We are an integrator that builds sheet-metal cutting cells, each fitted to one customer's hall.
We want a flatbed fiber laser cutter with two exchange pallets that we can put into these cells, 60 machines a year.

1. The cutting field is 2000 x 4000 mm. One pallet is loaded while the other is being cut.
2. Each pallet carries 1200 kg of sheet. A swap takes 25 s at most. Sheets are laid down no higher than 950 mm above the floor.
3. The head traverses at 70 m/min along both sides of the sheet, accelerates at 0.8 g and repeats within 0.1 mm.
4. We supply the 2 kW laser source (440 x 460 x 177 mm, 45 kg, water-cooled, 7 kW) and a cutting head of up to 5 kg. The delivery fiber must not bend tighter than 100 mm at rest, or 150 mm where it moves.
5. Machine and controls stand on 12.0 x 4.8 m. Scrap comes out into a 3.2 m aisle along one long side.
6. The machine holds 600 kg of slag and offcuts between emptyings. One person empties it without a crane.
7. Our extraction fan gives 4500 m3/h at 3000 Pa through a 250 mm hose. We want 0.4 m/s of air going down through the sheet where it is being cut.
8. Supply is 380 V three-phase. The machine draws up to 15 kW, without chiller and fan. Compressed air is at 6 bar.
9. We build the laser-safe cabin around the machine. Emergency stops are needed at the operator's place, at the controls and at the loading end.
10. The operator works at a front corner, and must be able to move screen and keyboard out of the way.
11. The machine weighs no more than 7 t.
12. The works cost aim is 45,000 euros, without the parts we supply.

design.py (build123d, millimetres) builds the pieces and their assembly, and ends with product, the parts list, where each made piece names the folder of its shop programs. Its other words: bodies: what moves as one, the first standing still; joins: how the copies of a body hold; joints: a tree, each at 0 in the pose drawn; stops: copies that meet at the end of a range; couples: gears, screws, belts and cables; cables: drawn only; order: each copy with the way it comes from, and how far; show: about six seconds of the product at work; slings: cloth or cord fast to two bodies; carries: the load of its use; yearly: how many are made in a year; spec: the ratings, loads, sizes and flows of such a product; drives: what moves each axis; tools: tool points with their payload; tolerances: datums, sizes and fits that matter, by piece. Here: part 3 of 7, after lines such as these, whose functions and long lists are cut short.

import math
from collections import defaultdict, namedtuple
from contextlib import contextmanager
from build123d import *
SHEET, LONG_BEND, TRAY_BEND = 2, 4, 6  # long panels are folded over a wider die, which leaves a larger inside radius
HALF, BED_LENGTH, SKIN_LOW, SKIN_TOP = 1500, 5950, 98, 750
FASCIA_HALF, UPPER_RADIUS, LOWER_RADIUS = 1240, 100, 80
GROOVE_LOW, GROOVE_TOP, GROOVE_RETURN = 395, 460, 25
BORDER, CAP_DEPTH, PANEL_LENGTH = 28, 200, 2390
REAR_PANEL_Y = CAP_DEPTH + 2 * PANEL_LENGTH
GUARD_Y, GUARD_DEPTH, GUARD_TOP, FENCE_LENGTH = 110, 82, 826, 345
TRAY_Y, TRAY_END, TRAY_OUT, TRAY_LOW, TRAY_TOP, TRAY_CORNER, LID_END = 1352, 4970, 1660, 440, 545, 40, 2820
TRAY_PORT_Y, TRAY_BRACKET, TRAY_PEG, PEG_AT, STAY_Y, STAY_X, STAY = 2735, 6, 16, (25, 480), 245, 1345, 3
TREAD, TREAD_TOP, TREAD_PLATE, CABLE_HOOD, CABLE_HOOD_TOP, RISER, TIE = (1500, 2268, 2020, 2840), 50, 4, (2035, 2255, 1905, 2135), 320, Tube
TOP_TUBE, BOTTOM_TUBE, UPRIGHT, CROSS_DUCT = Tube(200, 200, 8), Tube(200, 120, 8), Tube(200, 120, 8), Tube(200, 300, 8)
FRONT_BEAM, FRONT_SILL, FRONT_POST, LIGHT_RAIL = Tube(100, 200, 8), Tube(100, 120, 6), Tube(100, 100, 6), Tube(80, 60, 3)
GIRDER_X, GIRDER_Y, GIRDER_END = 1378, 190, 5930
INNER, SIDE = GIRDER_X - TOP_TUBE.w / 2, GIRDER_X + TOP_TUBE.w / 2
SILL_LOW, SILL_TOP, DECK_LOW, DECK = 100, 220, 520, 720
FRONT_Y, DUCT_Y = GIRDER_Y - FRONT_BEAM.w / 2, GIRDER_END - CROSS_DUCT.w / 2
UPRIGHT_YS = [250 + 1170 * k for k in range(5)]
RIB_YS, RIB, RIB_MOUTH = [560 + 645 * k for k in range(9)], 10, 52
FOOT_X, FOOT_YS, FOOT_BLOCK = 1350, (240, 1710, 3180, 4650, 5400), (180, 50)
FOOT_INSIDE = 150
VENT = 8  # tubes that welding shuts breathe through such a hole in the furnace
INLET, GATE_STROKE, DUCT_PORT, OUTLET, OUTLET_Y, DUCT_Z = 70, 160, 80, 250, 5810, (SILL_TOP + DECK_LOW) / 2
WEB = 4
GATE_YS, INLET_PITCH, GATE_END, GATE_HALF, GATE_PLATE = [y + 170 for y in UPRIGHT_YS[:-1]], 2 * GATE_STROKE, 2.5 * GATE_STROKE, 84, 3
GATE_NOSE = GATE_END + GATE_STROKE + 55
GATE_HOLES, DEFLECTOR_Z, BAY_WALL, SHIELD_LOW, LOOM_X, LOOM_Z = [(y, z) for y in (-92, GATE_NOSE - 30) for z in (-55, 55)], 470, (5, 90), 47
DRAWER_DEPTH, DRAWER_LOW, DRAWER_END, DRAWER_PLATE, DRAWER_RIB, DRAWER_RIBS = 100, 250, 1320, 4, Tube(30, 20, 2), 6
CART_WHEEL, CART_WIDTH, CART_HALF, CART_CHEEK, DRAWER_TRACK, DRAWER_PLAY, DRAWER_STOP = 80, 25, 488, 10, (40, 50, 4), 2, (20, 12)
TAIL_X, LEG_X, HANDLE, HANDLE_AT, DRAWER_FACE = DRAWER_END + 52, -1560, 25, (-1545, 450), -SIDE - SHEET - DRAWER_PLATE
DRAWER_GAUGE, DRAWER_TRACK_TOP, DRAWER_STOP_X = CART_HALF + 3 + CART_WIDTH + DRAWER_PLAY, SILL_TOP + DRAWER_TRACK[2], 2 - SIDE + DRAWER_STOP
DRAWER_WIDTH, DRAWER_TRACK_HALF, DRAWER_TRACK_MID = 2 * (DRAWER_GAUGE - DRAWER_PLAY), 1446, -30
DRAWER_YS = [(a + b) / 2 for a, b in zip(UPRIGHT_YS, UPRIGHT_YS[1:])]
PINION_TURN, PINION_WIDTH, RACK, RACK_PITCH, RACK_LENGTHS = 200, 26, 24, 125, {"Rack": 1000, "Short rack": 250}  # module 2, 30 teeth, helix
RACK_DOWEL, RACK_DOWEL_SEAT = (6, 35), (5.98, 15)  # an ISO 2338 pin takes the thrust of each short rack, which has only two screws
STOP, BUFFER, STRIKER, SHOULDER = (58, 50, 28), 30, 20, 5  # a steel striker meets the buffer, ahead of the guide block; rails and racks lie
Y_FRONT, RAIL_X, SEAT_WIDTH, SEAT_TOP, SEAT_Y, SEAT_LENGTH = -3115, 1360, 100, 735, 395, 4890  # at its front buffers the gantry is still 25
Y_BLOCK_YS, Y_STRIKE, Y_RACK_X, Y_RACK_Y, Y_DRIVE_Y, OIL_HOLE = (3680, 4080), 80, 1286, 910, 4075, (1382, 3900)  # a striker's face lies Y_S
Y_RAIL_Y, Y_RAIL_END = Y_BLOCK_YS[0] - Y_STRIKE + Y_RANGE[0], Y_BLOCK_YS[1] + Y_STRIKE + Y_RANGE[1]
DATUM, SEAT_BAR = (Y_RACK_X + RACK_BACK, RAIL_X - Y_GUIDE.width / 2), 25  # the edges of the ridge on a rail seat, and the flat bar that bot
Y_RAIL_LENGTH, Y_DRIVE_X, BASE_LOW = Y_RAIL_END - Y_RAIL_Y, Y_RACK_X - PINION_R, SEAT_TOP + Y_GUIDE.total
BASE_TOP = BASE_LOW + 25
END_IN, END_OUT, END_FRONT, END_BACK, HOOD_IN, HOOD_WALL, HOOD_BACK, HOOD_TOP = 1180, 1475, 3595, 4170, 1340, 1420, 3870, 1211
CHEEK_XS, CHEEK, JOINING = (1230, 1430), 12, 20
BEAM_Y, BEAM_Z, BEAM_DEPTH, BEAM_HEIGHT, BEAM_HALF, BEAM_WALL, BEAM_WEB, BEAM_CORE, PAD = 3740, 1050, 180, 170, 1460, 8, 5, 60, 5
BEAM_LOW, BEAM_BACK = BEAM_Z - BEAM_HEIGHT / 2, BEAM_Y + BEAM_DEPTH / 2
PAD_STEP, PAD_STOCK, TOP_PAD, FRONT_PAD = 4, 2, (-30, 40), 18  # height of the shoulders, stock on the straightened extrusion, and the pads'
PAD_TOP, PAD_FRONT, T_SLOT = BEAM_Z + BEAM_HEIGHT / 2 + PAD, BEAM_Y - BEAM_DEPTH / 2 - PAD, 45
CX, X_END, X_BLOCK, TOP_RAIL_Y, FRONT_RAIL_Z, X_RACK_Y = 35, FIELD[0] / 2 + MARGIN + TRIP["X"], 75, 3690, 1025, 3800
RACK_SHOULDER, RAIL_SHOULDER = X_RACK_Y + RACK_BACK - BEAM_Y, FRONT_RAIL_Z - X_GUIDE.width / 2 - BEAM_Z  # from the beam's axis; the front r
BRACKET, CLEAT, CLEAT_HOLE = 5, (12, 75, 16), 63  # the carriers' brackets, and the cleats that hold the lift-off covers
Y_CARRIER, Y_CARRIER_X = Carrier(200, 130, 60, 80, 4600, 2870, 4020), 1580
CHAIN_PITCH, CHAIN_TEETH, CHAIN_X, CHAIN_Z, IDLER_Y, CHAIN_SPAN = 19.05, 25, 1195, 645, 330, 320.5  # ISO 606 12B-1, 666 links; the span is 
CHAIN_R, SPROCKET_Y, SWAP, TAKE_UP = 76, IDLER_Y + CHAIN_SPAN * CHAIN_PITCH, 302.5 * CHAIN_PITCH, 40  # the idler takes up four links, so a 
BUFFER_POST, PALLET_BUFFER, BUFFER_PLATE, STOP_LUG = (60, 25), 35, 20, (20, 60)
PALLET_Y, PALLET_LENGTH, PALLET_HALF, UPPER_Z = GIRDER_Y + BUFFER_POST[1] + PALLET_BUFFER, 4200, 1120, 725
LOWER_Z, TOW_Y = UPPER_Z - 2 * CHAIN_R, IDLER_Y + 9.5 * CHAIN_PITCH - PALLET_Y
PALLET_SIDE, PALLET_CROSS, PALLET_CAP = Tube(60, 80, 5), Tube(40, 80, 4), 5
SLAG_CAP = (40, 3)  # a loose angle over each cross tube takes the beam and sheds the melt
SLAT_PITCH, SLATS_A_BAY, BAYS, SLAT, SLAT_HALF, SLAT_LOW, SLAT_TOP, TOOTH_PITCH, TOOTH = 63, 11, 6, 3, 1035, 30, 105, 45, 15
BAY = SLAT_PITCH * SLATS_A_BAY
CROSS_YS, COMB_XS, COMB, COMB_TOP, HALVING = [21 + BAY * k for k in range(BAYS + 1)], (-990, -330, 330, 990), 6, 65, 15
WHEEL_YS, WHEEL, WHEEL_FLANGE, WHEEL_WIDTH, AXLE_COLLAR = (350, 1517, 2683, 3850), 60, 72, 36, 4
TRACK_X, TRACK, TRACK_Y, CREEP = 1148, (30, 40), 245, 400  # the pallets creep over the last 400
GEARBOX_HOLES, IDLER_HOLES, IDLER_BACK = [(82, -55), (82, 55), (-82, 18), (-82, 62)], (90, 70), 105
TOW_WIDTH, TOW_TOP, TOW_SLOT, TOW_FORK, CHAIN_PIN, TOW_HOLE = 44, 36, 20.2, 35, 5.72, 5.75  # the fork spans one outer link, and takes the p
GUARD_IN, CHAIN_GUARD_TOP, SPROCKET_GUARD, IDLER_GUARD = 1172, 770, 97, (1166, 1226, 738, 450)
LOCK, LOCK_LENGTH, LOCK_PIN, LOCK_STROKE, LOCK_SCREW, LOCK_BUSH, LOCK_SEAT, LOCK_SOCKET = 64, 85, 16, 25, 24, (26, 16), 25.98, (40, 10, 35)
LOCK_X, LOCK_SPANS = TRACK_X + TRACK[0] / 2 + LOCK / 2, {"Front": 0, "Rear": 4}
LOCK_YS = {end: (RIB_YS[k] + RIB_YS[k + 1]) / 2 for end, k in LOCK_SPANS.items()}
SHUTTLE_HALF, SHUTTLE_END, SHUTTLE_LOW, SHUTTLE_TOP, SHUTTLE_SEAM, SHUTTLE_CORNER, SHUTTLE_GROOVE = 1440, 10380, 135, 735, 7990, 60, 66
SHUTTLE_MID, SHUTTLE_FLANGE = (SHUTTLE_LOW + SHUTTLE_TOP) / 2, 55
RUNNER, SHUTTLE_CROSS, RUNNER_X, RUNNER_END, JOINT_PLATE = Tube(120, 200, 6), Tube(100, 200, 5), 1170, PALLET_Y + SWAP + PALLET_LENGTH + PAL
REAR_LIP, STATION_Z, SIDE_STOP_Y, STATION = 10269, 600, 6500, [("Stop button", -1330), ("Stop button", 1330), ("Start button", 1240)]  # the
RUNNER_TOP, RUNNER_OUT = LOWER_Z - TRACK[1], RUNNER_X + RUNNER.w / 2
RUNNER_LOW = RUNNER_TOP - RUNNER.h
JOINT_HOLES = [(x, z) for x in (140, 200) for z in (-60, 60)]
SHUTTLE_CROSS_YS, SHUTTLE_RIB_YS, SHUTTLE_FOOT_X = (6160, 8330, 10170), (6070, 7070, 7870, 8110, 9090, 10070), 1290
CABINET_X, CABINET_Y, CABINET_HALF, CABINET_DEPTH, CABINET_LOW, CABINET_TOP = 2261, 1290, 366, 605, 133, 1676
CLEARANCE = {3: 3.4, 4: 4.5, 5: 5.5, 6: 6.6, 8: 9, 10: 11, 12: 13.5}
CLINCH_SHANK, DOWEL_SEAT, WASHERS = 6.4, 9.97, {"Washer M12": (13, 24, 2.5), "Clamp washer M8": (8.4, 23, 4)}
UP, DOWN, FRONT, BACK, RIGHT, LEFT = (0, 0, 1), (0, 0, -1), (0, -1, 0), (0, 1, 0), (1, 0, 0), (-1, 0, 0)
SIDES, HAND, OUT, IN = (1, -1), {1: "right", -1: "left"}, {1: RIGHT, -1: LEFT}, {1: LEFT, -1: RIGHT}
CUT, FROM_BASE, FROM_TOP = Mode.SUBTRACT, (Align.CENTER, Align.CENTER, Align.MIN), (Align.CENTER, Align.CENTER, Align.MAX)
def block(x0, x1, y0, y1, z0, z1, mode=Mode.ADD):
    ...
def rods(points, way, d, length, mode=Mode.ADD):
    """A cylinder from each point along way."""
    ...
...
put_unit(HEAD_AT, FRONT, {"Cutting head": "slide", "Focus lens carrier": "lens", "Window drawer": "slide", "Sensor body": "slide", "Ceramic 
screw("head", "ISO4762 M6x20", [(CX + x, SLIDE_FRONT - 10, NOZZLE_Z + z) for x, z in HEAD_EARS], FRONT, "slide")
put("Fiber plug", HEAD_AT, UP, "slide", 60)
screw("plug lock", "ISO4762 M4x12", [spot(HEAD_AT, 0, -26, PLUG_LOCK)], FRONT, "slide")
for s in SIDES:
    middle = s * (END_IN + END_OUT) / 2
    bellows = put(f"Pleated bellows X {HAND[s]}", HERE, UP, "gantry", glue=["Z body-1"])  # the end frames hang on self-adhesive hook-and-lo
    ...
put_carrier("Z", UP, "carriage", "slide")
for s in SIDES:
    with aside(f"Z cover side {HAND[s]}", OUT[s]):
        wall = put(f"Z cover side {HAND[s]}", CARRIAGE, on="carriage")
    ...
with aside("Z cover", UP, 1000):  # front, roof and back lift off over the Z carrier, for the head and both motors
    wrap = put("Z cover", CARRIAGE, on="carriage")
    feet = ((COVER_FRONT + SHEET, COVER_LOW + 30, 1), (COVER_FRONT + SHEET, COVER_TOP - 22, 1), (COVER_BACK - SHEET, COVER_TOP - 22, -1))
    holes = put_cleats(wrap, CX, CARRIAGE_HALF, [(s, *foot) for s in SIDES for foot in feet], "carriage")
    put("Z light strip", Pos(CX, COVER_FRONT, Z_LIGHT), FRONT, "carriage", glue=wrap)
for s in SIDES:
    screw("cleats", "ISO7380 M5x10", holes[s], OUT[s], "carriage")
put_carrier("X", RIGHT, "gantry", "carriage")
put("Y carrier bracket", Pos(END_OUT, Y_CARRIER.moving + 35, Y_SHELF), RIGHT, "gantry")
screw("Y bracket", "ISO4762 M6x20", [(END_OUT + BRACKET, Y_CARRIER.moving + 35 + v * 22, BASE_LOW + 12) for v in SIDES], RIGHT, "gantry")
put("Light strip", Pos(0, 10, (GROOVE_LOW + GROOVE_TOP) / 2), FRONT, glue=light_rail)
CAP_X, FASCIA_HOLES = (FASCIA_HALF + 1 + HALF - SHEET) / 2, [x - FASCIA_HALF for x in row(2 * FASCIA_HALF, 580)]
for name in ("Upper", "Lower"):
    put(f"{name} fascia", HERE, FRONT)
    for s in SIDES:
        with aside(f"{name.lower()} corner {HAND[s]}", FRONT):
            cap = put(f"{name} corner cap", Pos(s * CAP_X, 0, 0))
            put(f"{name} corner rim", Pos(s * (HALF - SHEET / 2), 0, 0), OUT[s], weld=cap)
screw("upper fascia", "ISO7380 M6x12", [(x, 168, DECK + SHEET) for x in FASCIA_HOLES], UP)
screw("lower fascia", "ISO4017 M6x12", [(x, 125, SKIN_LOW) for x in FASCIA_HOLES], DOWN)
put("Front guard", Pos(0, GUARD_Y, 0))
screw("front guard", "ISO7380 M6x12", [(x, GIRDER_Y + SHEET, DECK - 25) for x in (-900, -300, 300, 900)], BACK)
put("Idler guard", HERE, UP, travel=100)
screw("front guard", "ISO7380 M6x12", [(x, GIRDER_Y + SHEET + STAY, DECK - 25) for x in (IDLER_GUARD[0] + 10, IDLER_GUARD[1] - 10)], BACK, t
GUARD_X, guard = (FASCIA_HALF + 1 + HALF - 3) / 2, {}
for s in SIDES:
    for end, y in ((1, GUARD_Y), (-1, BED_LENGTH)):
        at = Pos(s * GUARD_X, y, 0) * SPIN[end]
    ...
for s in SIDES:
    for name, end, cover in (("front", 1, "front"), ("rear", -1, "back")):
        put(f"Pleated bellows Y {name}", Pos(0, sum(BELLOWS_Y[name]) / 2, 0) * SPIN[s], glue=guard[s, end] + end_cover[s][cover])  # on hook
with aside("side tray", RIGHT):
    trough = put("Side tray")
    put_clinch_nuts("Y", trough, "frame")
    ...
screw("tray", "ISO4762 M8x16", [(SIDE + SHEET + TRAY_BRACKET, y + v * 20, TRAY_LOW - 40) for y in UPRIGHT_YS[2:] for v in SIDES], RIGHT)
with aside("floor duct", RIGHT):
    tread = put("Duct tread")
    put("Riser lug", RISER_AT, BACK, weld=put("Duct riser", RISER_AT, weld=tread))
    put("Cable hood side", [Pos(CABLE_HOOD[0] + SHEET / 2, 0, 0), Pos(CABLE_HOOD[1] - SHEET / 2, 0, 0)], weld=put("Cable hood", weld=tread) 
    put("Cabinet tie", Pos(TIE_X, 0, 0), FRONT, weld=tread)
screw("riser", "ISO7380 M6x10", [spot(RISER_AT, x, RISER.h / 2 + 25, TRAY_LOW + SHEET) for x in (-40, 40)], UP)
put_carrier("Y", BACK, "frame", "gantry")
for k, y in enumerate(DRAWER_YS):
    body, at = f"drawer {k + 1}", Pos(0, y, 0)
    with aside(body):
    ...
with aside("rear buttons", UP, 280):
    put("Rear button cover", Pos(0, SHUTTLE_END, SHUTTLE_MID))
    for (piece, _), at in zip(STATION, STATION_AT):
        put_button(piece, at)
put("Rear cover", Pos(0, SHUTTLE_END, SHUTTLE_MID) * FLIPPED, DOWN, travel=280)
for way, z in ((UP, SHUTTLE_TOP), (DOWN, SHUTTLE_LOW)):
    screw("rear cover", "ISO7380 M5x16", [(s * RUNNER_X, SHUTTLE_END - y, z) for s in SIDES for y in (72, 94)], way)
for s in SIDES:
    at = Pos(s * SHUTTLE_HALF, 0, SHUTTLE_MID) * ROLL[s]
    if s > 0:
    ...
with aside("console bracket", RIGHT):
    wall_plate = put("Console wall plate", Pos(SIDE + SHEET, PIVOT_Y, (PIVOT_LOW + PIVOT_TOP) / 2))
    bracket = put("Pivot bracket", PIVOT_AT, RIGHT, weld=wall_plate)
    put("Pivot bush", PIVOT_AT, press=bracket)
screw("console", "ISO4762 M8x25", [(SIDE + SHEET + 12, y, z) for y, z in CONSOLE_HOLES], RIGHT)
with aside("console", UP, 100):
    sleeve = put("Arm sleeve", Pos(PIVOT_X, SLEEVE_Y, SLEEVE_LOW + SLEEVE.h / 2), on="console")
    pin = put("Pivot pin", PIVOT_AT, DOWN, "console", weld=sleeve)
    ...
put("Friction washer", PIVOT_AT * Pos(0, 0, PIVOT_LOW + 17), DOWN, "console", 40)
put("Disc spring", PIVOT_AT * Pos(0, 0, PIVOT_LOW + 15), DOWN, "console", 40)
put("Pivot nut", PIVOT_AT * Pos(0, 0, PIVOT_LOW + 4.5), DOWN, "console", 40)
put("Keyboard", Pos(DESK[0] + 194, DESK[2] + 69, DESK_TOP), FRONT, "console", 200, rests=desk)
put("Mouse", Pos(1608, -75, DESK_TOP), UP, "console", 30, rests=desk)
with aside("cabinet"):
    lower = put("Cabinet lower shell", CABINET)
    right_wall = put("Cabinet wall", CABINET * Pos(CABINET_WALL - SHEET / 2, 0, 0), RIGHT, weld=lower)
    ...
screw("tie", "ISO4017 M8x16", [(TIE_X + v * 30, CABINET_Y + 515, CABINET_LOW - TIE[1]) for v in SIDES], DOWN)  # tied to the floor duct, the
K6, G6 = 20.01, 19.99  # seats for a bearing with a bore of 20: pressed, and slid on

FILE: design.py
def make_duct_cap():
    w, h = CROSS_DUCT.w / 2 - CROSS_DUCT.wall, CROSS_DUCT.h / 2 - CROSS_DUCT.wall
    with BuildPart() as part:
        along("x", oblong(-w, w, -h, h, CROSS_DUCT.wall + 1), 0, 4)
    return part.part


def make_outlet_plate():
    """Its opening is the spigot's bore, as far as the duct lies behind it."""
    shift, half = OUTLET_Y - DUCT_Y, CROSS_DUCT.w / 2 - CROSS_DUCT.wall
    with BuildPart() as part:
        along("x", oblong(shift - OUTLET / 2 - 10, shift + OUTLET / 2 + 10, -CROSS_DUCT.h / 2, CROSS_DUCT.h / 2, 16), -4, 0)
        with BuildSketch(Plane.YZ):
            with Locations((shift, 0)):
                Circle(OUTLET / 2 - 5)
            Rectangle(2 * half, CROSS_DUCT.h, mode=Mode.INTERSECT)
        extrude(amount=-4, mode=CUT)
    return part.part


def make_outlet_spigot():
    """Takes the extraction fan's 250 mm hose."""
    with BuildPart() as part:
        rods([(0, 0, 0)], LEFT, OUTLET, 70)
        rods([(0, 0, 0)], LEFT, OUTLET - 10, 70, CUT)
    return part.part


def make_slag_deflector():
    """A roof over a cross member: two of them make the funnel of a bay."""
    with BuildPart() as part:
        along("x", folded((-105, -105), (0, 0), (105, -105), t=3), -INNER, INNER)
    return part.part


def make_bay_wall():
    """Stands on a deflector's ridge, and parts two bays up to the lower pallet."""
    half = TRACK_X - TRACK[0] / 2
    with BuildPart() as part:
        block(-half, half, -BAY_WALL[0] / 2, BAY_WALL[0] / 2, 0, BAY_WALL[1])
    return part.part

def make_spark_shield(window=False):
    """Between two ribs: its roof shuts the gap beside the lower track, and its skirt hides hoses, cables and cylinders from the cut."""
    half, top = (RIB_YS[1] - RIB_YS[0] - RIB) / 2, LOWER_Z - TRACK[1] - 1.5
    with BuildPart() as part:
        along("y", folded((INNER, top), (TRACK_X - TRACK[0] / 2 + 3, top), (TRACK_X - TRACK[0] / 2 + 3, SHIELD_LOW)), -half, half)
        if window:
            along("z", oblong(LOCK_X - LOCK / 2 - 2, INNER - 10, -LOCK / 2 - 2, LOCK / 2 + 2, 2), top - SHEET, top + SHEET, CUT)
    return part.part


def make_buffer_post():
    w, thick = BUFFER_POST
    with BuildPart() as part:
        block(-w / 2, w / 2, 0, thick, BUFFER_Z - 35, UPPER_Z + PALLET_SIDE.h - 10)
        tap("Buffer post", "pallet buffers", blind=True)
    return part.part


def make_girder_end_plate():
    with BuildPart() as part:
        along("y", oblong(-TOP_TUBE.w / 2, TOP_TUBE.w / 2, SILL_LOW, DECK, 10), (GIRDER_END - BED_LENGTH) / 2, (BED_LENGTH - GIRDER_END) / 2)
        tap("Girder end plate", "joint")
    return part.part


def make_front_sill():
    with BuildPart() as part:
        tube("x", FRONT_SILL, -SIDE, SIDE)
        tap("Front sill", "lower fascia")
    return part.part


def make_front_post():
    with BuildPart() as part:
        tube("z", FRONT_POST, 0, DECK_LOW - SILL_TOP)
        rods([(0, 0, 40)], FRONT, VENT, FRONT_POST.h, CUT)
    return part.part


def make_front_beam():
    with BuildPart() as part:
        tube("x", FRONT_BEAM, -SIDE, SIDE)
        tap("Front beam", "upper fascia", "front guard")
    return part.part


def make_light_rail():
    """The black floor of the front groove."""
    with BuildPart() as part:
        tube("x", LIGHT_RAIL, -SIDE, SIDE)
        rods([(LOOM_X + 13, -LIGHT_RAIL.w, 0)], BACK, 10, 2 * LIGHT_RAIL.w, CUT)  # the light's cable
    return part.part


def make_rail_seat(side):
    """Milled after welding, which leaves a datum ridge: the rail lies against one edge, and the rack against the other."""
    with BuildPart() as part:
        block(Y_RACK_X - 2, Y_RACK_X - 2 + SEAT_WIDTH, SEAT_Y, SEAT_Y + SEAT_LENGTH, DECK, SEAT_TOP)
        block(*DATUM, Y_RAIL_Y, Y_RAIL_END, SEAT_TOP, SEAT_TOP + SHOULDER)
        other_hand(side)
        tap(f"Rail seat {HAND[side]}", "Y rail", "Y rack", "Y stops")
        tap(f"Rail seat {HAND[side]}", "Y switches", blind=True)
        rods([PLACES["Rack dowel"][SIDES.index(side)].position + (0, 0, RACK_DOWEL[1] - RACK)], DOWN, *RACK_DOWEL_SEAT, CUT)
    return part.part


def make_track_rib():
    """Carries both tracks and both chain guides; the lower wheels and tow block pass through its mouth."""
    tip, back = TRACK_X - TRACK[0] / 2 - INNER, TRACK_X + TRACK[0] / 2 - INNER
    top, sill, upper, lower = CHAIN_Z + CHAIN_R - 16, CHAIN_Z - CHAIN_R - 16, UPPER_Z - TRACK[1], LOWER_Z - TRACK[1]
    with BuildPart() as part:
        along("y", outline((0, top), (back, top), (back, upper), (tip, upper), (tip, upper - 35), (-RIB_MOUTH, upper - 35, 10), (-RIB_MOUTH, sill, 10), (back, sill), (back, lower),
                           (tip, lower), (tip, lower - 35, 5), (0, lower - 55)), -RIB / 2, RIB / 2)
        along("y", oblong(LOOM_X - INNER - 19, LOOM_X - INNER + 19, LOOM_Z - 13, LOOM_Z + 13, 5), -RIB, RIB, CUT)  # for hoses and cables
    return part.part


def make_track(length, holes=()):
    with BuildPart() as part:
        block(-TRACK[0] / 2, TRACK[0] / 2, 0, length, -TRACK[1], 0)
        for y in holes:
            rods([(-TRACK[0], y, -TRACK[1] / 2)], RIGHT, CLEARANCE[8], 2 * TRACK[0], CUT)
    return part.part


def make_bed_track():
    """All are drilled alike, for the locks."""
    return make_track(BED_LENGTH - TRACK_Y, [y + v * LOCK_SCREW - TRACK_Y for y in LOCK_YS.values() for v in SIDES])


def make_chain_guide():
    with BuildPart() as part:
        block(-10, 10, 0, RIB_YS[-1] - RIB_YS[0] + 40, -8, 0)
    return part.part


def make_switch_arm():
    with BuildPart() as part:
        block(-15, TRACK_X - TRACK[0] / 2 - BUFFER_X, -15, 15, -16, 0)
        tap("Switch arm", "pallet switches")
    return part.part


def make_idler_lug():
    with BuildPart() as part:
        block(-25, 0, 0, 12, -25, 25)
        tap("Idler lug", "idler jack")
    return part.part


def make_foot_block():
    width, height = FOOT_BLOCK
    with BuildPart() as part:
        block(-FOOT_INSIDE, width / 2, -width / 2, width / 2, -height, 0)
        rod(24, -height, 0, CUT)  # M24
    return part.part


def gate_window(y):
    half = INLET + WEB / 2
    return oblong(y - half, y + half, -half, half, INLET / 2)


def make_gate_plate():
    with BuildPart() as part:
        along("x", oblong(-105, GATE_NOSE + 5, -GATE_HALF - 12, GATE_HALF + 12, 6), 0, GATE_PLATE)
        for y in (0, INLET_PITCH):
            along("x", gate_window(y), 0, GATE_PLATE, CUT)
        clear("Gate plate", "gates")
    return part.part


def make_gate_guide():
    """A stock angle 20 x 10 x 3."""
    with BuildPart() as part:
        along("y", outline((0, 0), (10, 0), (10, 3), (3, 3), (3, 20), (0, 20)), -0.8 * GATE_END, 0.8 * GATE_END)
    return part.part


def make_extraction_gate():
    """Its front end leaves one inlet as its window comes under the other."""
    half = [(-GATE_STROKE / 2, -GATE_HALF, 4), (GATE_END, -GATE_HALF, 4), (GATE_END, -18, 4), (GATE_END + 9, -18)]
    with BuildPart() as part:
        along("x", outline(*half, *[(c[0], -c[1], *c[2:]) for c in half[::-1]]), -6, -1)
        along("x", gate_window(INLET_PITCH - GATE_STROKE), -10, 0, CUT)
        along("z", folded((-3.5, GATE_END + 9), (-3.5, GATE_END + 22.5, 13), (-45, GATE_END + 22.5), t=5), -18, 18)
        rods([(-30, GATE_END + 15, 0)], BACK, CLEARANCE[8], 20, CUT)  # the piston rod, between two nuts
    return part.part


def make_cylinder_bracket():
    with BuildPart() as part:
        along("y", outline((0, -22), (0, 22), (-50, 22, 8), (-50, -22, 8)), 0, 8)
        rods([(-30, 0, 0)], BACK, 22, 8, CUT)  # M22 x 1.5, the nose of an ISO 6432 cylinder
    return part.part


def make_drawer_guide():
    """A stock angle: a tail wheel runs on one leg and the other guides the pan, which never leaves it."""
    w, h, t = DRAWER_TRACK
    with BuildPart() as part:
        along("x", outline((0, 0), (w, 0), (w, t), (t, t), (t, h), (0, h)), -DRAWER_TRACK_HALF, DRAWER_TRACK_HALF)
    return part.part


def make_drawer_stop():
    with BuildPart() as part:
        block(-DRAWER_STOP[0], 0, -12, 12, 0, DRAWER_STOP[1])
    return part.part


def make_scrap_drawer():
    """Its lipped sides carry 200 kg of slag from the front legs to the tail wheels."""
    half, low, top = DRAWER_WIDTH / 2 - 1, DRAWER_LOW + 1, DRAWER_LOW + DRAWER_DEPTH - 1
    with BuildPart() as part:
        along("x", folded((25 - half, top), (-half, top), (-half, low), (half, low), (half, top), (half - 25, top), r=LONG_BEND), DRAWER_FACE + DRAWER_PLATE, DRAWER_END)
    return part.part


def make_drawer_rib():
    with BuildPart() as part:
        tube("y", DRAWER_RIB, 15 - CART_HALF, CART_HALF - 15)
    return part.part


def make_drawer_end():
    with BuildPart() as part:
        along("x", oblong(-DRAWER_WIDTH / 2, DRAWER_WIDTH / 2, DRAWER_LOW - 4, DRAWER_LOW + DRAWER_DEPTH, 4), DRAWER_END, DRAWER_END + DRAWER_PLATE)
    return part.part


def make_drawer_cheek():
    x, z = DRAWER_END + DRAWER_PLATE, DRAWER_TRACK_TOP + CART_WHEEL / 2
    with BuildPart() as part:
        along("y", outline((x, z - 18), (TAIL_X + 20, z - 18, 10), (TAIL_X + 20, z + 20, 10), (x, z + 80)), -CART_CHEEK / 2, CART_CHEEK / 2)
        rods([(TAIL_X, -CART_CHEEK, z)], BACK, 12, 2 * CART_CHEEK, CUT)  # M12
    return part.part


def make_drawer_leg():
    """Carries a floor wheel below and the handle above."""
    x, z = HANDLE_AT
    with BuildPart() as part:
        along("y", outline((DRAWER_FACE, SILL_TOP), (DRAWER_FACE, DRAWER_LOW + DRAWER_DEPTH + 25), (x + 22, z + 22, 15), (x - 22, z + 22, 20), (LEG_X - 22, 20, 10), (LEG_X + 22, 20, 10)), -CART_CHEEK / 2, CART_CHEEK / 2)
        rods([(LEG_X, -CART_CHEEK, CART_WHEEL / 2)], BACK, 12, 2 * CART_CHEEK, CUT)  # M12
    return part.part


def make_drawer_handle():
    half = CART_HALF - CART_CHEEK
    with BuildPart() as part:
        rods([(0, -half, 0)], BACK, HANDLE, 2 * half)
        rods([(0, -half, 0)], BACK, HANDLE - 5, 2 * half, CUT)
    return part.part


def make_drawer_front():
    with BuildPart() as part:
        along("x", oblong(-DRAWER_GAUGE - 20, DRAWER_GAUGE + 20, SILL_TOP - 15, DRAWER_LOW + DRAWER_DEPTH + 35, 6), DRAWER_FACE, DRAWER_FACE + DRAWER_PLATE)
    return part.part


# ======================================================================================================== skin of the bed
BORDER_SECTION = [(1390, DECK + 1), (1423, DECK + 1), (1423, SKIN_TOP - 1), (HALF - 1, SKIN_TOP - 1)]
SILL_FLANGE = (1442, SKIN_LOW + 1)
FASCIA_SECTION = {"Upper": [(GROOVE_RETURN, GROOVE_TOP + 1), (1, GROOVE_TOP + 1), (1, SKIN_TOP - 1, UPPER_RADIUS), (149, SKIN_TOP - 1), (149, DECK + 1), (188, DECK + 1)],
                  "Lower": [(GROOVE_RETURN, GROOVE_LOW - 1), (1, GROOVE_LOW - 1), (1, SKIN_LOW + 1, LOWER_RADIUS), (148, SKIN_LOW + 1)]}
GUARD_SECTION = [(1, SKIN_TOP), (1, GUARD_TOP - 1), (GUARD_DEPTH - 1, GUARD_TOP - 1)]


def make_fascia(level):
    with BuildPart() as part:
        along("x", folded(*FASCIA_SECTION[level], r=LONG_BEND), -FASCIA_HALF, FASCIA_HALF)
        slots(f"{level} fascia", f"{level.lower()} fascia", RIGHT)
    return part.part


def make_corner_cap(level):
    with BuildPart() as part:
        along("x", folded(*FASCIA_SECTION[level], r=LONG_BEND), FASCIA_HALF + 1 - CAP_X, CAP_X - FASCIA_HALF - 1)
        clear(f"{level} corner cap", f"{level.lower()} fascia")
    return part.part


def make_corner_rim(level):
    """The light border round the dark cheek, with its finger along the groove."""
    groove, edge, way, radius = (GROOVE_TOP, SKIN_TOP, 1, UPPER_RADIUS) if level == "Upper" else (GROOVE_LOW, SKIN_LOW, -1, LOWER_RADIUS)
    with BuildPart() as part:
        along("x", outline((CAP_DEPTH - 1, edge), (0, edge, radius), (0, groove), (218, groove, 13), (218, groove + way * BORDER, 13), (24, groove + way * BORDER, 8),
                           (24, edge - way * BORDER, radius - 26), (CAP_DEPTH - 1, edge - way * BORDER)), -SHEET / 2, SHEET / 2)
    return part.part


def make_cheek_plate():
    slit = GROOVE_RETURN + 2
    with BuildPart() as part:
        along("x", outline((CAP_DEPTH - 1, SILL_LOW + 1), (CAP_DEPTH - 1, DECK - 1), (3, DECK - 1, 70), (3, GROOVE_TOP + 4), (slit, GROOVE_TOP + 4), (slit, GROOVE_TOP - 2),
                           (10, GROOVE_TOP - 2), (10, GROOVE_LOW + 2), (slit, GROOVE_LOW + 2), (slit, GROOVE_LOW - 4), (3, GROOVE_LOW - 4), (3, SILL_LOW + 1, LOWER_RADIUS - 2)), -SHEET / 2, SHEET / 2)
    return part.part


def make_side_panel(index, side):
    """Hangs on the top tube by its flange; the bottom border shuts its lower edge in."""
    start, piece = PANEL_YS[index], f"{('Front', 'Middle')[index]} panel {HAND[side]}"
    with BuildPart() as part:
        along("y", folded((SIDE - 46, DECK + 1), (SIDE + 1, DECK + 1), (SIDE + 1, SILL_LOW + 4)), start + 0.5, start + PANEL_LENGTH - 0.5)
        other_hand(side)
        slots(piece, "panels", BACK)
        clear(piece, "console", "tray")
        if side < 0:
            for y in DRAWER_YS[2 * index:2 * index + 2]:
                along("x", oblong(y - DRAWER_GAUGE - 6, y + DRAWER_GAUGE + 6, SILL_TOP - 4, DRAWER_LOW + DRAWER_DEPTH + 22, 4), -HALF, -SIDE, CUT)
        elif index == 0:
            port(piece, "Panel grommet")
            rods([(HALF, UPRIGHT_YS[1] + PEG_AT[0], PEG_AT[1])], LEFT, TRAY_PEG + 8, HALF - SIDE, CUT)  # the tray's peg
    return part.part


def make_top_border():
    with BuildPart() as part:
        along("y", folded(*BORDER_SECTION, (HALF - 1, SKIN_TOP - BORDER), r=LONG_BEND), 0.5 - PANEL_LENGTH / 2, PANEL_LENGTH / 2 - 0.5)
        slots("Top border", "top border", BACK)
    return part.part


def make_bottom_border():
    with BuildPart() as part:
        along("y", folded(SILL_FLANGE, (HALF - 1, SKIN_LOW + 1), (HALF - 1, SKIN_LOW + BORDER - 1), (SIDE + 3, SKIN_LOW + BORDER - 1), r=LONG_BEND), 0.5 - PANEL_LENGTH / 2, PANEL_LENGTH / 2 - 0.5)
        slots("Bottom border", "bottom border", BACK)
    return part.part


def make_rear_panel(side):
    with BuildPart() as part:
        along("y", folded(*BORDER_SECTION, (HALF - 1, SKIN_LOW + 1), SILL_FLANGE, r=LONG_BEND), REAR_PANEL_Y + 0.5, BED_LENGTH)
        with BuildSketch(Plane.YZ.offset(HALF)):
            with Locations((5320, 320)):
                SlotOverall(210, 12)
            with Locations((5810, 417) if side > 0 else (OUTLET_Y, DUCT_Z)):
                SlotOverall(210, 12) if side > 0 else Circle(OUTLET / 2 + 3)  # the fumes leave on the left
        extrude(amount=-SHEET, mode=CUT)
        other_hand(side)
        clear(f"Rear panel {HAND[side]}", "top border", "bottom border")
    return part.part


def make_front_guard():
    with BuildPart() as part:
        along("x", folded(*GUARD_SECTION, (GUARD_DEPTH - 1, DECK - 37), r=LONG_BEND), -FASCIA_HALF, FASCIA_HALF)
        for s in SIDES:  # the buffer posts stand in these notches
            block(s * BUFFER_X - BUFFER_POST[0] / 2 - 6, s * BUFFER_X + BUFFER_POST[0] / 2 + 6, GUARD_DEPTH - 5, GUARD_DEPTH, DECK - 40, UPPER_Z + PALLET_SIDE.h - 8, CUT)
        slots("Front guard", "front guard", RIGHT)
    return part.part


def make_corner_guard():
    with BuildPart() as part:
        along("x", folded(*GUARD_SECTION, (GUARD_DEPTH - 1, SKIN_TOP), r=LONG_BEND), FASCIA_HALF + 1 - GUARD_X, GUARD_X - FASCIA_HALF - 1)
        along("x", folded((GUARD_DEPTH - 1, SKIN_TOP), (GUARD_DEPTH - 1, DECK + 1), (GUARD_DEPTH + 50, DECK + 1), r=LONG_BEND), -20, 20)  # foot
        clear("Corner guard", "corner guards")
    return part.part


def make_guard_fence():
    with BuildPart() as part:
        along("z", folded((-1.5, 0), (-1.5, FENCE_LENGTH - 1.5), (-20, FENCE_LENGTH - 1.5), t=3), (SKIN_TOP - GUARD_TOP) / 2, (GUARD_TOP - SKIN_TOP) / 2)
    return part.part


def make_fence_stay():
    """Ties the fence's free end to the top tube, under the bellows."""
    low, top = DECK + STAY / 2, SKIN_TOP + STAY / 2
    with BuildPart() as part:
        along("y", folded((STAY_X - 20, low), (STAY_X + 23, low), (STAY_X + 23, top), (HALF - 3, top), t=STAY), -20, 20)
        clear("Fence stay", "corner guards")
    return part.part


TRAY_IN, TRAY_JOIN = SIDE + SHEET, TRAY_Y + TRAY_CORNER + 20


def make_side_tray():
    """The trough of the Y carrier; the cables come up through its floor."""
    with BuildPart() as part:
        along("y", folded((TRAY_IN + 1, TRAY_TOP - SHEET), (TRAY_IN + 1, TRAY_LOW + 1), (TRAY_OUT - 1, TRAY_LOW + 1), (TRAY_OUT - 1, TRAY_TOP - SHEET), r=TRAY_BEND), TRAY_JOIN, TRAY_END)
        port("Side tray", "Tray grommet")
        clinch("Side tray", "Y carrier")
        clear("Side tray", "riser")
    return part.part

def make_tray_nose():
    with BuildPart() as part:
        along("z", folded((TRAY_IN, TRAY_Y + 1), (TRAY_OUT - 1, TRAY_Y + 1, TRAY_CORNER), (TRAY_OUT - 1, TRAY_JOIN)), TRAY_LOW, TRAY_TOP - SHEET)
    return part.part


def make_tray_lid():
    with BuildPart() as part:
        along("z", outline((TRAY_IN, TRAY_Y), (TRAY_OUT, TRAY_Y, TRAY_CORNER), (TRAY_OUT, LID_END), (TRAY_IN, LID_END)), TRAY_TOP - SHEET, TRAY_TOP)
    return part.part


def angle_bracket(drop, reach, half, t):
    """Its leg hangs down at x = 0, and its shelf's top is z = 0."""
    along("y", folded((t / 2, -drop), (t / 2, -t / 2), (reach, -t / 2), t=t), -half, half)


def make_tray_bracket():
    with BuildPart() as part:
        angle_bracket(60, 150, 35, TRAY_BRACKET)
        clear("Tray bracket", "tray")
    return part.part


def make_tray_gusset():
    t = TRAY_BRACKET
    with BuildPart() as part:
        along("y", outline((t, -60), (t, -t - 8), (t + 8, -t), (145, -t), (145, -t - 8), (t + 10, -60)), -t / 2, t / 2)
    return part.part


def make_tray_peg():
    with BuildPart() as part:
        rods([(0, 0, 0)], LEFT, TRAY_PEG, 25)
    return part.part


def make_duct_tread():
    """Bears a boot or a castor over the cables, and is open toward the bed."""
    (x0, x1, y0, y1), t, top = TREAD, TREAD_PLATE, TREAD_TOP - TREAD_PLATE / 2
    with BuildPart() as part:
        along("x", folded((y0 + t / 2, 0), (y0 + t / 2, top), (y1 - t / 2, top), (y1 - t / 2, 0), t=t), x0, x1 - 3 * t)
        along("y", folded((x1 - 3 * t, top), (x1 - t / 2, top), (x1 - t / 2, 0), t=t), y0 + 3 * t, y1 - 3 * t)
        along("z", oblong(CABLE_HOOD[0] + 8, CABLE_HOOD[1] - 14, y0 + 28, CABLE_HOOD[3] - 8, 10), TREAD_TOP - t, TREAD_TOP, CUT)
        bore = RISER.w / 2 - RISER.wall  # flush with the riser, so that no edge stands into the cables' bend
        along("z", oblong(Y_CARRIER_X - bore, Y_CARRIER_X + bore, TRAY_PORT_Y - bore, TRAY_PORT_Y + bore, RISER.wall), TREAD_TOP - t, TREAD_TOP, CUT)
    return part.part


def make_duct_riser():
    with BuildPart() as part:
        tube("z", RISER, TREAD_TOP, TRAY_LOW - 3)
    return part.part


def make_riser_lug():
    with BuildPart() as part:
        block(-55, 55, RISER.h / 2, RISER.h / 2 + 40, TRAY_LOW - 12, TRAY_LOW)
        tap("Riser lug", "riser")
    return part.part


def make_cable_hood():
    x0, x1, y0, y1 = CABLE_HOOD
    with BuildPart() as part:
        along("x", folded((y0, CABLE_HOOD_TOP - 1), (y1 - 1, CABLE_HOOD_TOP - 1), (y1 - 1, TREAD_TOP)), x0 + SHEET, x1 - SHEET)
    return part.part


def make_cable_hood_side():
    y0, y1 = CABLE_HOOD[2:]
    with BuildPart() as part:
        along("x", outline((y0, TREAD_TOP), (y1, TREAD_TOP), (y1, CABLE_HOOD_TOP, 4), (y0, CABLE_HOOD_TOP)), -SHEET / 2, SHEET / 2)
    return part.part


def make_cabinet_tie():
    (w, t), y = TIE, TREAD[2] - TIE[1] / 2
    with BuildPart() as part:
        along("x", folded((y, 5), (y, CABINET_LOW - t / 2), (CABINET_Y + 495, CABINET_LOW - t / 2), t=t, r=1.5 * t), -w / 2, w / 2)
        clear("Cabinet tie", "tie")
    return part.part


def make_y_carrier_bracket():
    with BuildPart() as part:
        angle_bracket(65, 170, 35, BRACKET)
        clear("Y carrier bracket", "Y bracket")
        tap("Y carrier bracket", "Y carrier")
    return part.part


def make_x_carrier_shelf():
    with BuildPart() as part:
        angle_bracket(45, 62, 40, BRACKET)
        tap("X carrier shelf", "X carrier")
    return part.part


# ======================================================================================================== shuttle frame
def make_runner():
    with BuildPart() as part:
        tube("y", RUNNER, 0, RUNNER_END - BED_LENGTH - JOINT_PLATE)
        tap("Runner", "chain guard")
    return part.part


def make_shuttle_cross_member():
    half = SHUTTLE_FOOT_X + FOOT_BLOCK[0] / 2
    with BuildPart() as part:
        tube("x", SHUTTLE_CROSS, -half, half)
    return part.part


def make_joint_plate():
    with BuildPart() as part:
        along("y", oblong(-RUNNER.w / 2, 230, -95, 95, 10), -JOINT_PLATE / 2, JOINT_PLATE / 2)
        rods([(x, -JOINT_PLATE, z) for x, z in JOINT_HOLES], BACK, 16, 2 * JOINT_PLATE, CUT)  # wide, so that the tracks can be set in line
    return part.part


def make_buffer_plate():
    top = SHUTTLE_TOP - 5
    with BuildPart() as part:
        along("y", outline((RUNNER.w / 2, RUNNER_LOW, 5), (RUNNER.w / 2, top, 5), (-120, top, 5), (-120, 560, 20), (-RUNNER.w / 2, RUNNER_LOW, 20)), -BUFFER_PLATE / 2, BUFFER_PLATE / 2)
        tap("Buffer plate", "pallet buffers")
    return part.part


def make_rear_post():
    top = SHUTTLE_TOP - SHUTTLE_MID - SHEET
    half = [(RUNNER_END + BUFFER_PLATE - REAR_LIP - 1, top - 75), (0, top - 75), (0, top - 5), (5, top), (48, top), (86, top - 28)]
    with BuildPart() as part:
        along("x", outline(*half, *[(y, -z) for y, z in half[::-1]]), -RIB / 2, RIB / 2)
        rods([(-RIB, 30, STATION_Z - SHUTTLE_MID)], RIGHT, 20, 2 * RIB, CUT)  # the stop buttons' cable
        tap("Rear post", "rear cover", blind=True)
    return part.part


def make_rear_strip():
    with BuildPart() as part:
        block(SHEET + 2 - SHUTTLE_HALF, SHUTTLE_HALF - SHEET - 2, 0, 4, -40, 40)
    return part.part


def make_shuttle_rib():
    """Carries the upper track inside and the panel outside."""
    tip, back, out = TRACK_X - TRACK[0] / 2 - RUNNER_OUT, TRACK_X + TRACK[0] / 2 - RUNNER_OUT, SHUTTLE_HALF - 6 - RUNNER_OUT
    low, top, upper = SHUTTLE_LOW + SHEET, SHUTTLE_TOP - SHEET, UPPER_Z - TRACK[1]
    with BuildPart() as part:
        along("y", outline((0, RUNNER_LOW + 10), (155, low), (out, low), (out, top), (155, top), (127, upper + 20), (back, upper + 20), (back, upper), (tip, upper),
                           (tip, upper - 35), (0, upper - 35, 10)), -RIB / 2, RIB / 2)
        along("y", outline((60, 370, 20), (160, 235, 10), (160, 645, 20), (60, 645, 20)), -RIB, RIB, CUT)
        tap("Shuttle rib", "shuttle panels", blind=True)
    return part.part


def make_gearmotor_plate():
    """The gearmotor's shaft drops into its slot with the sprocket on."""
    with BuildPart() as part:
        along("x", outline((-95, -290, 8), (95, -290, 8), (95, 80, 8), (22, 80, 3), (22, -22, 21), (-22, -22, 21), (-22, 80, 3), (-95, 80, 8)), 0, 12)
        tap("Gearmotor plate", "gearmotor")
    return part.part


def make_idler_plate():
    with BuildPart() as part:
        with BuildSketch():
            add(oblong(-IDLER_BACK, 70, -55, 55, 8))
            Circle(15, mode=CUT)
            with Locations((-TAKE_UP / 2, 0)):
                with GridLocations(*IDLER_HOLES, 2, 2):
                    SlotCenterToCenter(TAKE_UP, 12, mode=CUT)
        extrude(amount=12)
    return part.part


def make_idler_stub():
    seat = INNER - CHAIN_X - 7
    with BuildPart() as part:
        turned((0, 3), (28, 3), (30, 4), (30, 12), (40, 12), (40, seat - 16), (26, seat - 4), (26, seat), (K6, seat), (K6, seat + 14), (19, seat + 14), (19, seat + 15.3), (K6, seat + 15.3),
               (K6, seat + 18), (18, seat + 19), (0, seat + 19))
    return part.part


def make_chain_guard():
    """Roofs the chain from the bed's end to behind the sprocket; the tow blocks pass under its inner edge."""
    x, top, lip = RUNNER_OUT + 1, CHAIN_GUARD_TOP - 1, CHAIN_Z + 83
    with BuildPart() as part:
        along("y", folded((GUARD_IN, top), (x, top), (x, lip)), BED_LENGTH + 2, SPROCKET_Y + SPROCKET_GUARD + SHEET)
        block(x - 1, x + 1, SHUTTLE_RIB_YS[0] + 12, SPROCKET_Y - SPROCKET_GUARD, RUNNER_TOP - 55, lip)
        clear("Chain guard", "chain guard")
    return part.part


def make_sprocket_guard():
    """With the roof, the runner and the gearmotor's plate it boxes the sprocket in."""
    x, y = GUARD_IN + 1, SPROCKET_Y + SPROCKET_GUARD + 1
    with BuildPart() as part:
        along("z", folded((x, SPROCKET_Y - SPROCKET_GUARD), (x, y), (RUNNER_OUT - SHEET, y)), RUNNER_TOP + 3, CHAIN_GUARD_TOP - SHEET)
    return part.part


def make_idler_guard():
    """Lies 6 over the chain where it runs onto the idler."""
    (x0, x1, top, end), y = IDLER_GUARD, GIRDER_Y + SHEET + STAY / 2
    with BuildPart() as part:
        along("x", folded((y, DECK - 37), (y, top - STAY / 2), (end, top - STAY / 2), t=STAY), x0, x1)
        clear("Idler guard", "front guard")
    return part.part


def shuttle_section():
    top = SHUTTLE_TOP - SHUTTLE_MID - 1
    return folded((-SHUTTLE_FLANGE, top), (-1, top), (-1, -top), (-SHUTTLE_FLANGE, -top), r=LONG_BEND)


def make_shuttle_panel(piece="Shuttle panel"):
    with BuildPart() as part:
        along("y", shuttle_section(), BED_LENGTH + 2, SHUTTLE_SEAM - 1)
        slots(piece, "shuttle panels", BACK)
        if piece == "Shuttle button panel":
            rods([(0, SIDE_STOP_Y, SHUTTLE_MID - STATION_Z)], LEFT, 22.5, SHEET, CUT)  # IEC 60947-5-1, 22.5
    return part.part


def make_shuttle_end_panel():
    top, groove, tail = SHUTTLE_TOP - SHUTTLE_MID, SHUTTLE_GROOVE / 2, REAR_LIP - 5
    half = [(tail, top - 9), (tail + 3, top - 9), (tail + 3, top), (SHUTTLE_END, top, SHUTTLE_CORNER), (SHUTTLE_END, groove), (SHUTTLE_END - 70, groove, 5)]
    with BuildPart() as part:
        along("y", shuttle_section(), SHUTTLE_SEAM + 1, tail)
        along("x", outline(*half, *[(c[0], -c[1], *c[2:]) for c in half[::-1]]), -SHEET, 0)
        slots("Shuttle end panel", "shuttle panels", BACK)
    return part.part


def make_rear_cover(piece="Rear cover"):
    """Serves below the rear groove, and with holes for the buttons above it."""
    top, groove, lip = SHUTTLE_TOP - SHUTTLE_MID - 1, SHUTTLE_GROOVE / 2 + 1, REAR_LIP - SHUTTLE_END
    with BuildPart() as part:
        along("x", folded((lip, top - 69), (lip, top), (-1, top, SHUTTLE_CORNER), (-1, groove), (-19, groove), r=LONG_BEND), SHEET + 0.5 - SHUTTLE_HALF, SHUTTLE_HALF - SHEET - 0.5)
        slots(piece, "rear cover", RIGHT)
        if piece == "Rear button cover":
            rods([(x, 0, STATION_Z - SHUTTLE_MID) for _, x in STATION], FRONT, 22.5, SHEET, CUT)  # IEC 60947-5-1, 22.5
    return part.part


# ======================================================================================================== pallets
def make_pallet_side():
    with BuildPart() as part:
        tube("y", PALLET_SIDE, PALLET_CAP, PALLET_LENGTH - PALLET_CAP)
        rods([(-PALLET_SIDE.w, y, AXLE_Z - PALLET_SIDE.h / 2) for y in WHEEL_YS], RIGHT, 20.2, 2 * PALLET_SIDE.w, CUT)
    return part.part


def make_pallet_end_cap():
    with BuildPart() as part:
        along("y", tube_end(PALLET_SIDE), 0, PALLET_CAP)
    return part.part


def make_pallet_cross_tube():
    with BuildPart() as part:
        tube("x", PALLET_CROSS, -PALLET_IN, PALLET_IN)
    return part.part


def make_slat_comb():
    with BuildPart() as part:
        with BuildSketch(Plane.YZ):
            with Locations((BAY / 2, COMB_TOP / 2)):
                Rectangle(BAY - PALLET_CROSS.w, COMB_TOP)
            with Locations((BAY / 2, COMB_TOP)):
                with GridLocations(SLAT_PITCH, 0, SLATS_A_BAY, 1):
                    Rectangle(SLAT + 0.6, 2 * (COMB_TOP - SLAT_LOW - HALVING), mode=CUT)
        extrude(amount=COMB / 2, both=True)
    return part.part


def make_slat():
    teeth = 2 * SLAT_HALF // TOOTH_PITCH
    saw_edge = [(-SLAT_HALF + TOOTH_PITCH * k + x, z) for k in range(teeth) for x, z in ((0, SLAT_TOP - TOOTH), (TOOTH_PITCH / 2 - 1, SLAT_TOP), (TOOTH_PITCH / 2 + 1, SLAT_TOP))]
    with BuildPart() as part:
        with BuildSketch(Plane.XZ):
            Polygon((-SLAT_HALF, SLAT_LOW), (SLAT_HALF, SLAT_LOW), (SLAT_HALF, SLAT_TOP - TOOTH), *saw_edge[::-1], align=None)
            with Locations(*[(x, SLAT_LOW) for x in COMB_XS]):
                Rectangle(2 * COMB, 2 * HALVING, mode=CUT)
        extrude(amount=SLAT / 2, both=True)
    return part.part


def make_pallet_wheel():
    """Two 6004 bearings sit against its web."""
    w, seat = WHEEL_WIDTH, 41.98  # N7
    with BuildPart() as part:
        turned((43, 0), (WHEEL_FLANGE - 2, 0), (WHEEL_FLANGE, 1), (WHEEL_FLANGE, 4), (WHEEL_FLANGE - 4, 6), (WHEEL, 6), (WHEEL, w - 1), (WHEEL - 2, w), (43, w), (seat, w - 0.5), (seat, w - 12), (36, w - 12),
               (36, 12), (seat, 12), (seat, 0.5))
    return part.part


def make_wheel_axle():
    """The bearings are pressed into the wheel, which turns; their inner rings slide on, between collar and circlip."""
    clip, end = AXLE_COLLAR + WHEEL_WIDTH, -PALLET_SIDE.w - 3
    with BuildPart() as part:
        turned((0, end), (18, end), (20, end + 1), (20, 0), (26, 0), (26, AXLE_COLLAR), (G6, AXLE_COLLAR), (G6, clip), (19, clip), (19, clip + 1.3), (G6, clip + 1.3),
               (G6, clip + 4), (18, clip + 5), (0, clip + 5))  # DIN 471 groove
    return part.part


def make_tow_block():
    """Reaches over the track and straddles one outer link of the chain; it is too short to meet the pin ends of the next links."""
    middle, pins, fork, slot = CHAIN_X - PALLET_HALF, CHAIN_Z + CHAIN_R - UPPER_Z, TOW_FORK / 2, TOW_SLOT / 2
    with BuildPart() as part:
        along("y", outline((0, 10), (middle - fork, 10), (middle - fork, pins - 7), (middle - slot, pins - 7), (middle - slot, pins + 10), (middle + slot, pins + 10), (middle + slot, pins - 7),
                           (middle + fork, pins - 7), (middle + fork, TOW_TOP), (0, TOW_TOP)), -TOW_WIDTH / 2, TOW_WIDTH / 2)
        rods([(middle - fork, v * CHAIN_PITCH / 2, pins) for v in SIDES], RIGHT, TOW_HOLE, TOW_FORK, CUT)
    return part.part


def make_lock_socket():
    """Reaches over the left track, and holds a hardened bush for a lock's pin."""
    w, low, top = LOCK_SOCKET
    with BuildPart() as part:
        block(-LOCK_BUSH[0] / 2 - 6, LOCK_X - PALLET_HALF, -w / 2, w / 2, 0, top - low)
        rod(LOCK_SEAT, 0, top - low, CUT)
    return part.part


def make_stop_lug():
    with BuildPart() as part:
        block(-20, 20, -STOP_LUG[0], 0, -STOP_LUG[1], 0)
    return part.part


def make_slag_cap():
    """A stock angle."""
    leg, t = SLAG_CAP
    with BuildPart() as part:
        along("x", outline((0, 0), (leg, 0), (leg, t), (t, t), (t, leg), (0, leg)), 8 - PALLET_IN, PALLET_IN - 8)
    return part.part


# ======================================================================================================== gantry
def make_seat_base(side):
    piece = f"Seat base {HAND[side]}"
    with BuildPart() as part:
        block(END_IN + SHEET, END_OUT - SHEET, END_FRONT + SHEET, END_BACK - SHEET, BASE_LOW, BASE_TOP)
        rods([(Y_DRIVE_X, Y_DRIVE_Y, BASE_LOW)], UP, 80, BASE_TOP - BASE_LOW, CUT)
        along("z", oblong(CHEEK_XS[0] + 30, CHEEK_XS[1] - 30, BEAM_Y, BEAM_Y + 200, 20), BASE_TOP - 12, BASE_TOP, CUT)  # lightening pocket
        rods([(*OIL_HOLE, BASE_LOW)], UP, 16, BASE_TOP - BASE_LOW, CUT)
        other_hand(side)
        clear(piece, "Y block", "cheek foot", "Y striker", sunk=11)
        tap(piece, "Y plate")
        tap(piece, "shoe", "end cover", "Y bracket", "oil", "mesh lug", blind=True)
    return part.part


def make_seat_cheek():
    height = BEAM_LOW - JOINING - BASE_TOP
    with BuildPart() as part:
        along("x", outline((-130, 0), (120, 0), (105, height), (-105, height)), -CHEEK / 2, CHEEK / 2)
        along("x", oblong(-55, 55, 40, height - 40, 25), -CHEEK, CHEEK, CUT)
        tap("Seat cheek", "cheek foot", "cheek top", blind=True)
    return part.part


def make_joining_plate(side):
    with BuildPart() as part:
        block(END_IN + 20, BEAM_HALF, BEAM_Y - 110, BEAM_Y + 110, BEAM_LOW - JOINING, BEAM_LOW)
        rods([(x, y, BEAM_LOW) for x, y in Y_BLOCK_HOLES[:4]], DOWN, 18, JOINING, CUT)  # the key reaches the block's screws through these
        rods([(x, y, BEAM_LOW) for x, y in BEAM_DOWELS], DOWN, DOWEL_SEAT, JOINING, CUT)
        other_hand(side)
        clear(f"Joining plate {HAND[side]}", "beam")
        clear(f"Joining plate {HAND[side]}", "cheek top", sunk=7)
    return part.part


def make_mesh_lug():
    with BuildPart() as part:
        block(-6, 6, -24, 24, 0, 20)
        clear("Mesh lug", "Y mesh", "mesh lug")
    return part.part


def make_striker(axis, guide):
    """Straddles the rail ahead of a block, and leads a crash into the plate above it."""
    half = [(guide.width / 2 + 1, guide.height + 2, 1), (guide.width / 2 + 1, SHOULDER + 1), (guide.width + 1, SHOULDER + 1), (guide.width + 1, guide.total)]
    with BuildPart() as part:
        along("y", outline(*half, *[(-c[0], *c[1:]) for c in half[::-1]]), -STRIKER / 2, STRIKER / 2)
        tap(f"{axis} striker", f"{axis} striker", blind=True)
    return part.part


def beam_section(stock=0):
    """A central tube, eight webs and eight cavities, two T-slots, and pads and shoulders for rails and rack, with this stock on them."""
    y, z, pad, rail = BEAM_DEPTH / 2, BEAM_HEIGHT / 2, PAD + stock, FRONT_RAIL_Z - BEAM_Z
    with BuildSketch() as section:
        Rectangle(BEAM_DEPTH, BEAM_HEIGHT)
        Rectangle(BEAM_DEPTH - 2 * BEAM_WALL, BEAM_HEIGHT - 2 * BEAM_WALL, mode=CUT)
        Rectangle(BEAM_DEPTH, BEAM_WEB)
        Rectangle(BEAM_WEB, BEAM_HEIGHT)
        for s in SIDES:
            Rectangle(2 * math.hypot(y, z) - 2 * BEAM_WALL, BEAM_WEB, rotation=s * math.degrees(math.atan2(z, y)))
        Circle(BEAM_CORE / 2)
        Circle(BEAM_CORE / 2 - BEAM_WEB, mode=CUT)
        add(oblong(*[TOP_RAIL_Y - BEAM_Y + edge for edge in TOP_PAD], z, z + pad))
        add(oblong(X_RACK_Y - BEAM_Y, y, z - 17, z + pad))
        add(oblong(RACK_SHOULDER - stock, y, z, z + pad + PAD_STEP))
        add(oblong(-y - pad, -y, rail - FRONT_PAD, rail + FRONT_PAD))
        add(oblong(-y - pad - PAD_STEP, -y, rail - FRONT_PAD, RAIL_SHOULDER + stock))
        add(oblong(-y, y, -z - PAD_STOCK, BEAM_WALL - z))
        with Locations(*[(s * T_SLOT, -z) for s in SIDES]):
            Rectangle(31, 22, align=(Align.CENTER, Align.MIN))
            Rectangle(12, 32, mode=CUT)
            with Locations((0, 12)):
                Rectangle(19, 8, mode=CUT)  # DIN 650, 12
    return section.sketch

def make_beam():
    """Seats, shoulders and the feet at its ends are finished on the portal mill."""
    with BuildPart() as part:
        along("x", beam_section(), -BEAM_HALF, BEAM_HALF)
        for s in SIDES:
            block(s * END_IN, s * BEAM_HALF, -BEAM_DEPTH / 2, BEAM_DEPTH / 2, -BEAM_HEIGHT / 2 - PAD_STOCK, -BEAM_HEIGHT / 2, CUT)
        rods([(s * x, y - BEAM_Y, -BEAM_HEIGHT / 2) for s in SIDES for x, y in BEAM_DOWELS], UP, 10, BEAM_WALL, CUT)
        tap("Beam", "X rail", "X stops", "X switches", past=8)
        tap("Beam", "beam trays", past=2)
        tap("Beam", "X rack", blind=True)
        d, depth = RACK_DOWEL_SEAT
        with Locations(PLACES["Beam"][0].inverse() * PLACES["Rack dowel"][-1] * Pos(0, 0, RACK_DOWEL[1] - RACK - depth)):
            Cylinder(d / 2, depth, align=FROM_BASE, mode=CUT)
            Cone(0, d / 2, 0.3 * d, align=FROM_TOP, mode=CUT)
    return part.part


def make_reducer_plate(axis, reducer, mount):
    """Slides on its slots to set the mesh."""
    with BuildPart() as part:
        with BuildSketch():
            add(oblong(*mount.outline, 8))
            Circle(reducer.pilot / 2 + 0.01, mode=CUT)
            with GridLocations(*mount.slots, 2, 2):
                SlotCenterToCenter(3, CLEARANCE[reducer.screw], rotation=mount.turn, mode=CUT)
        extrude(amount=-mount.thick)
        clear(f"{axis} reducer plate", f"{axis} reducer", sunk=10)
        tap(f"{axis} reducer plate", f"{axis} mesh", blind=True)
    return part.part
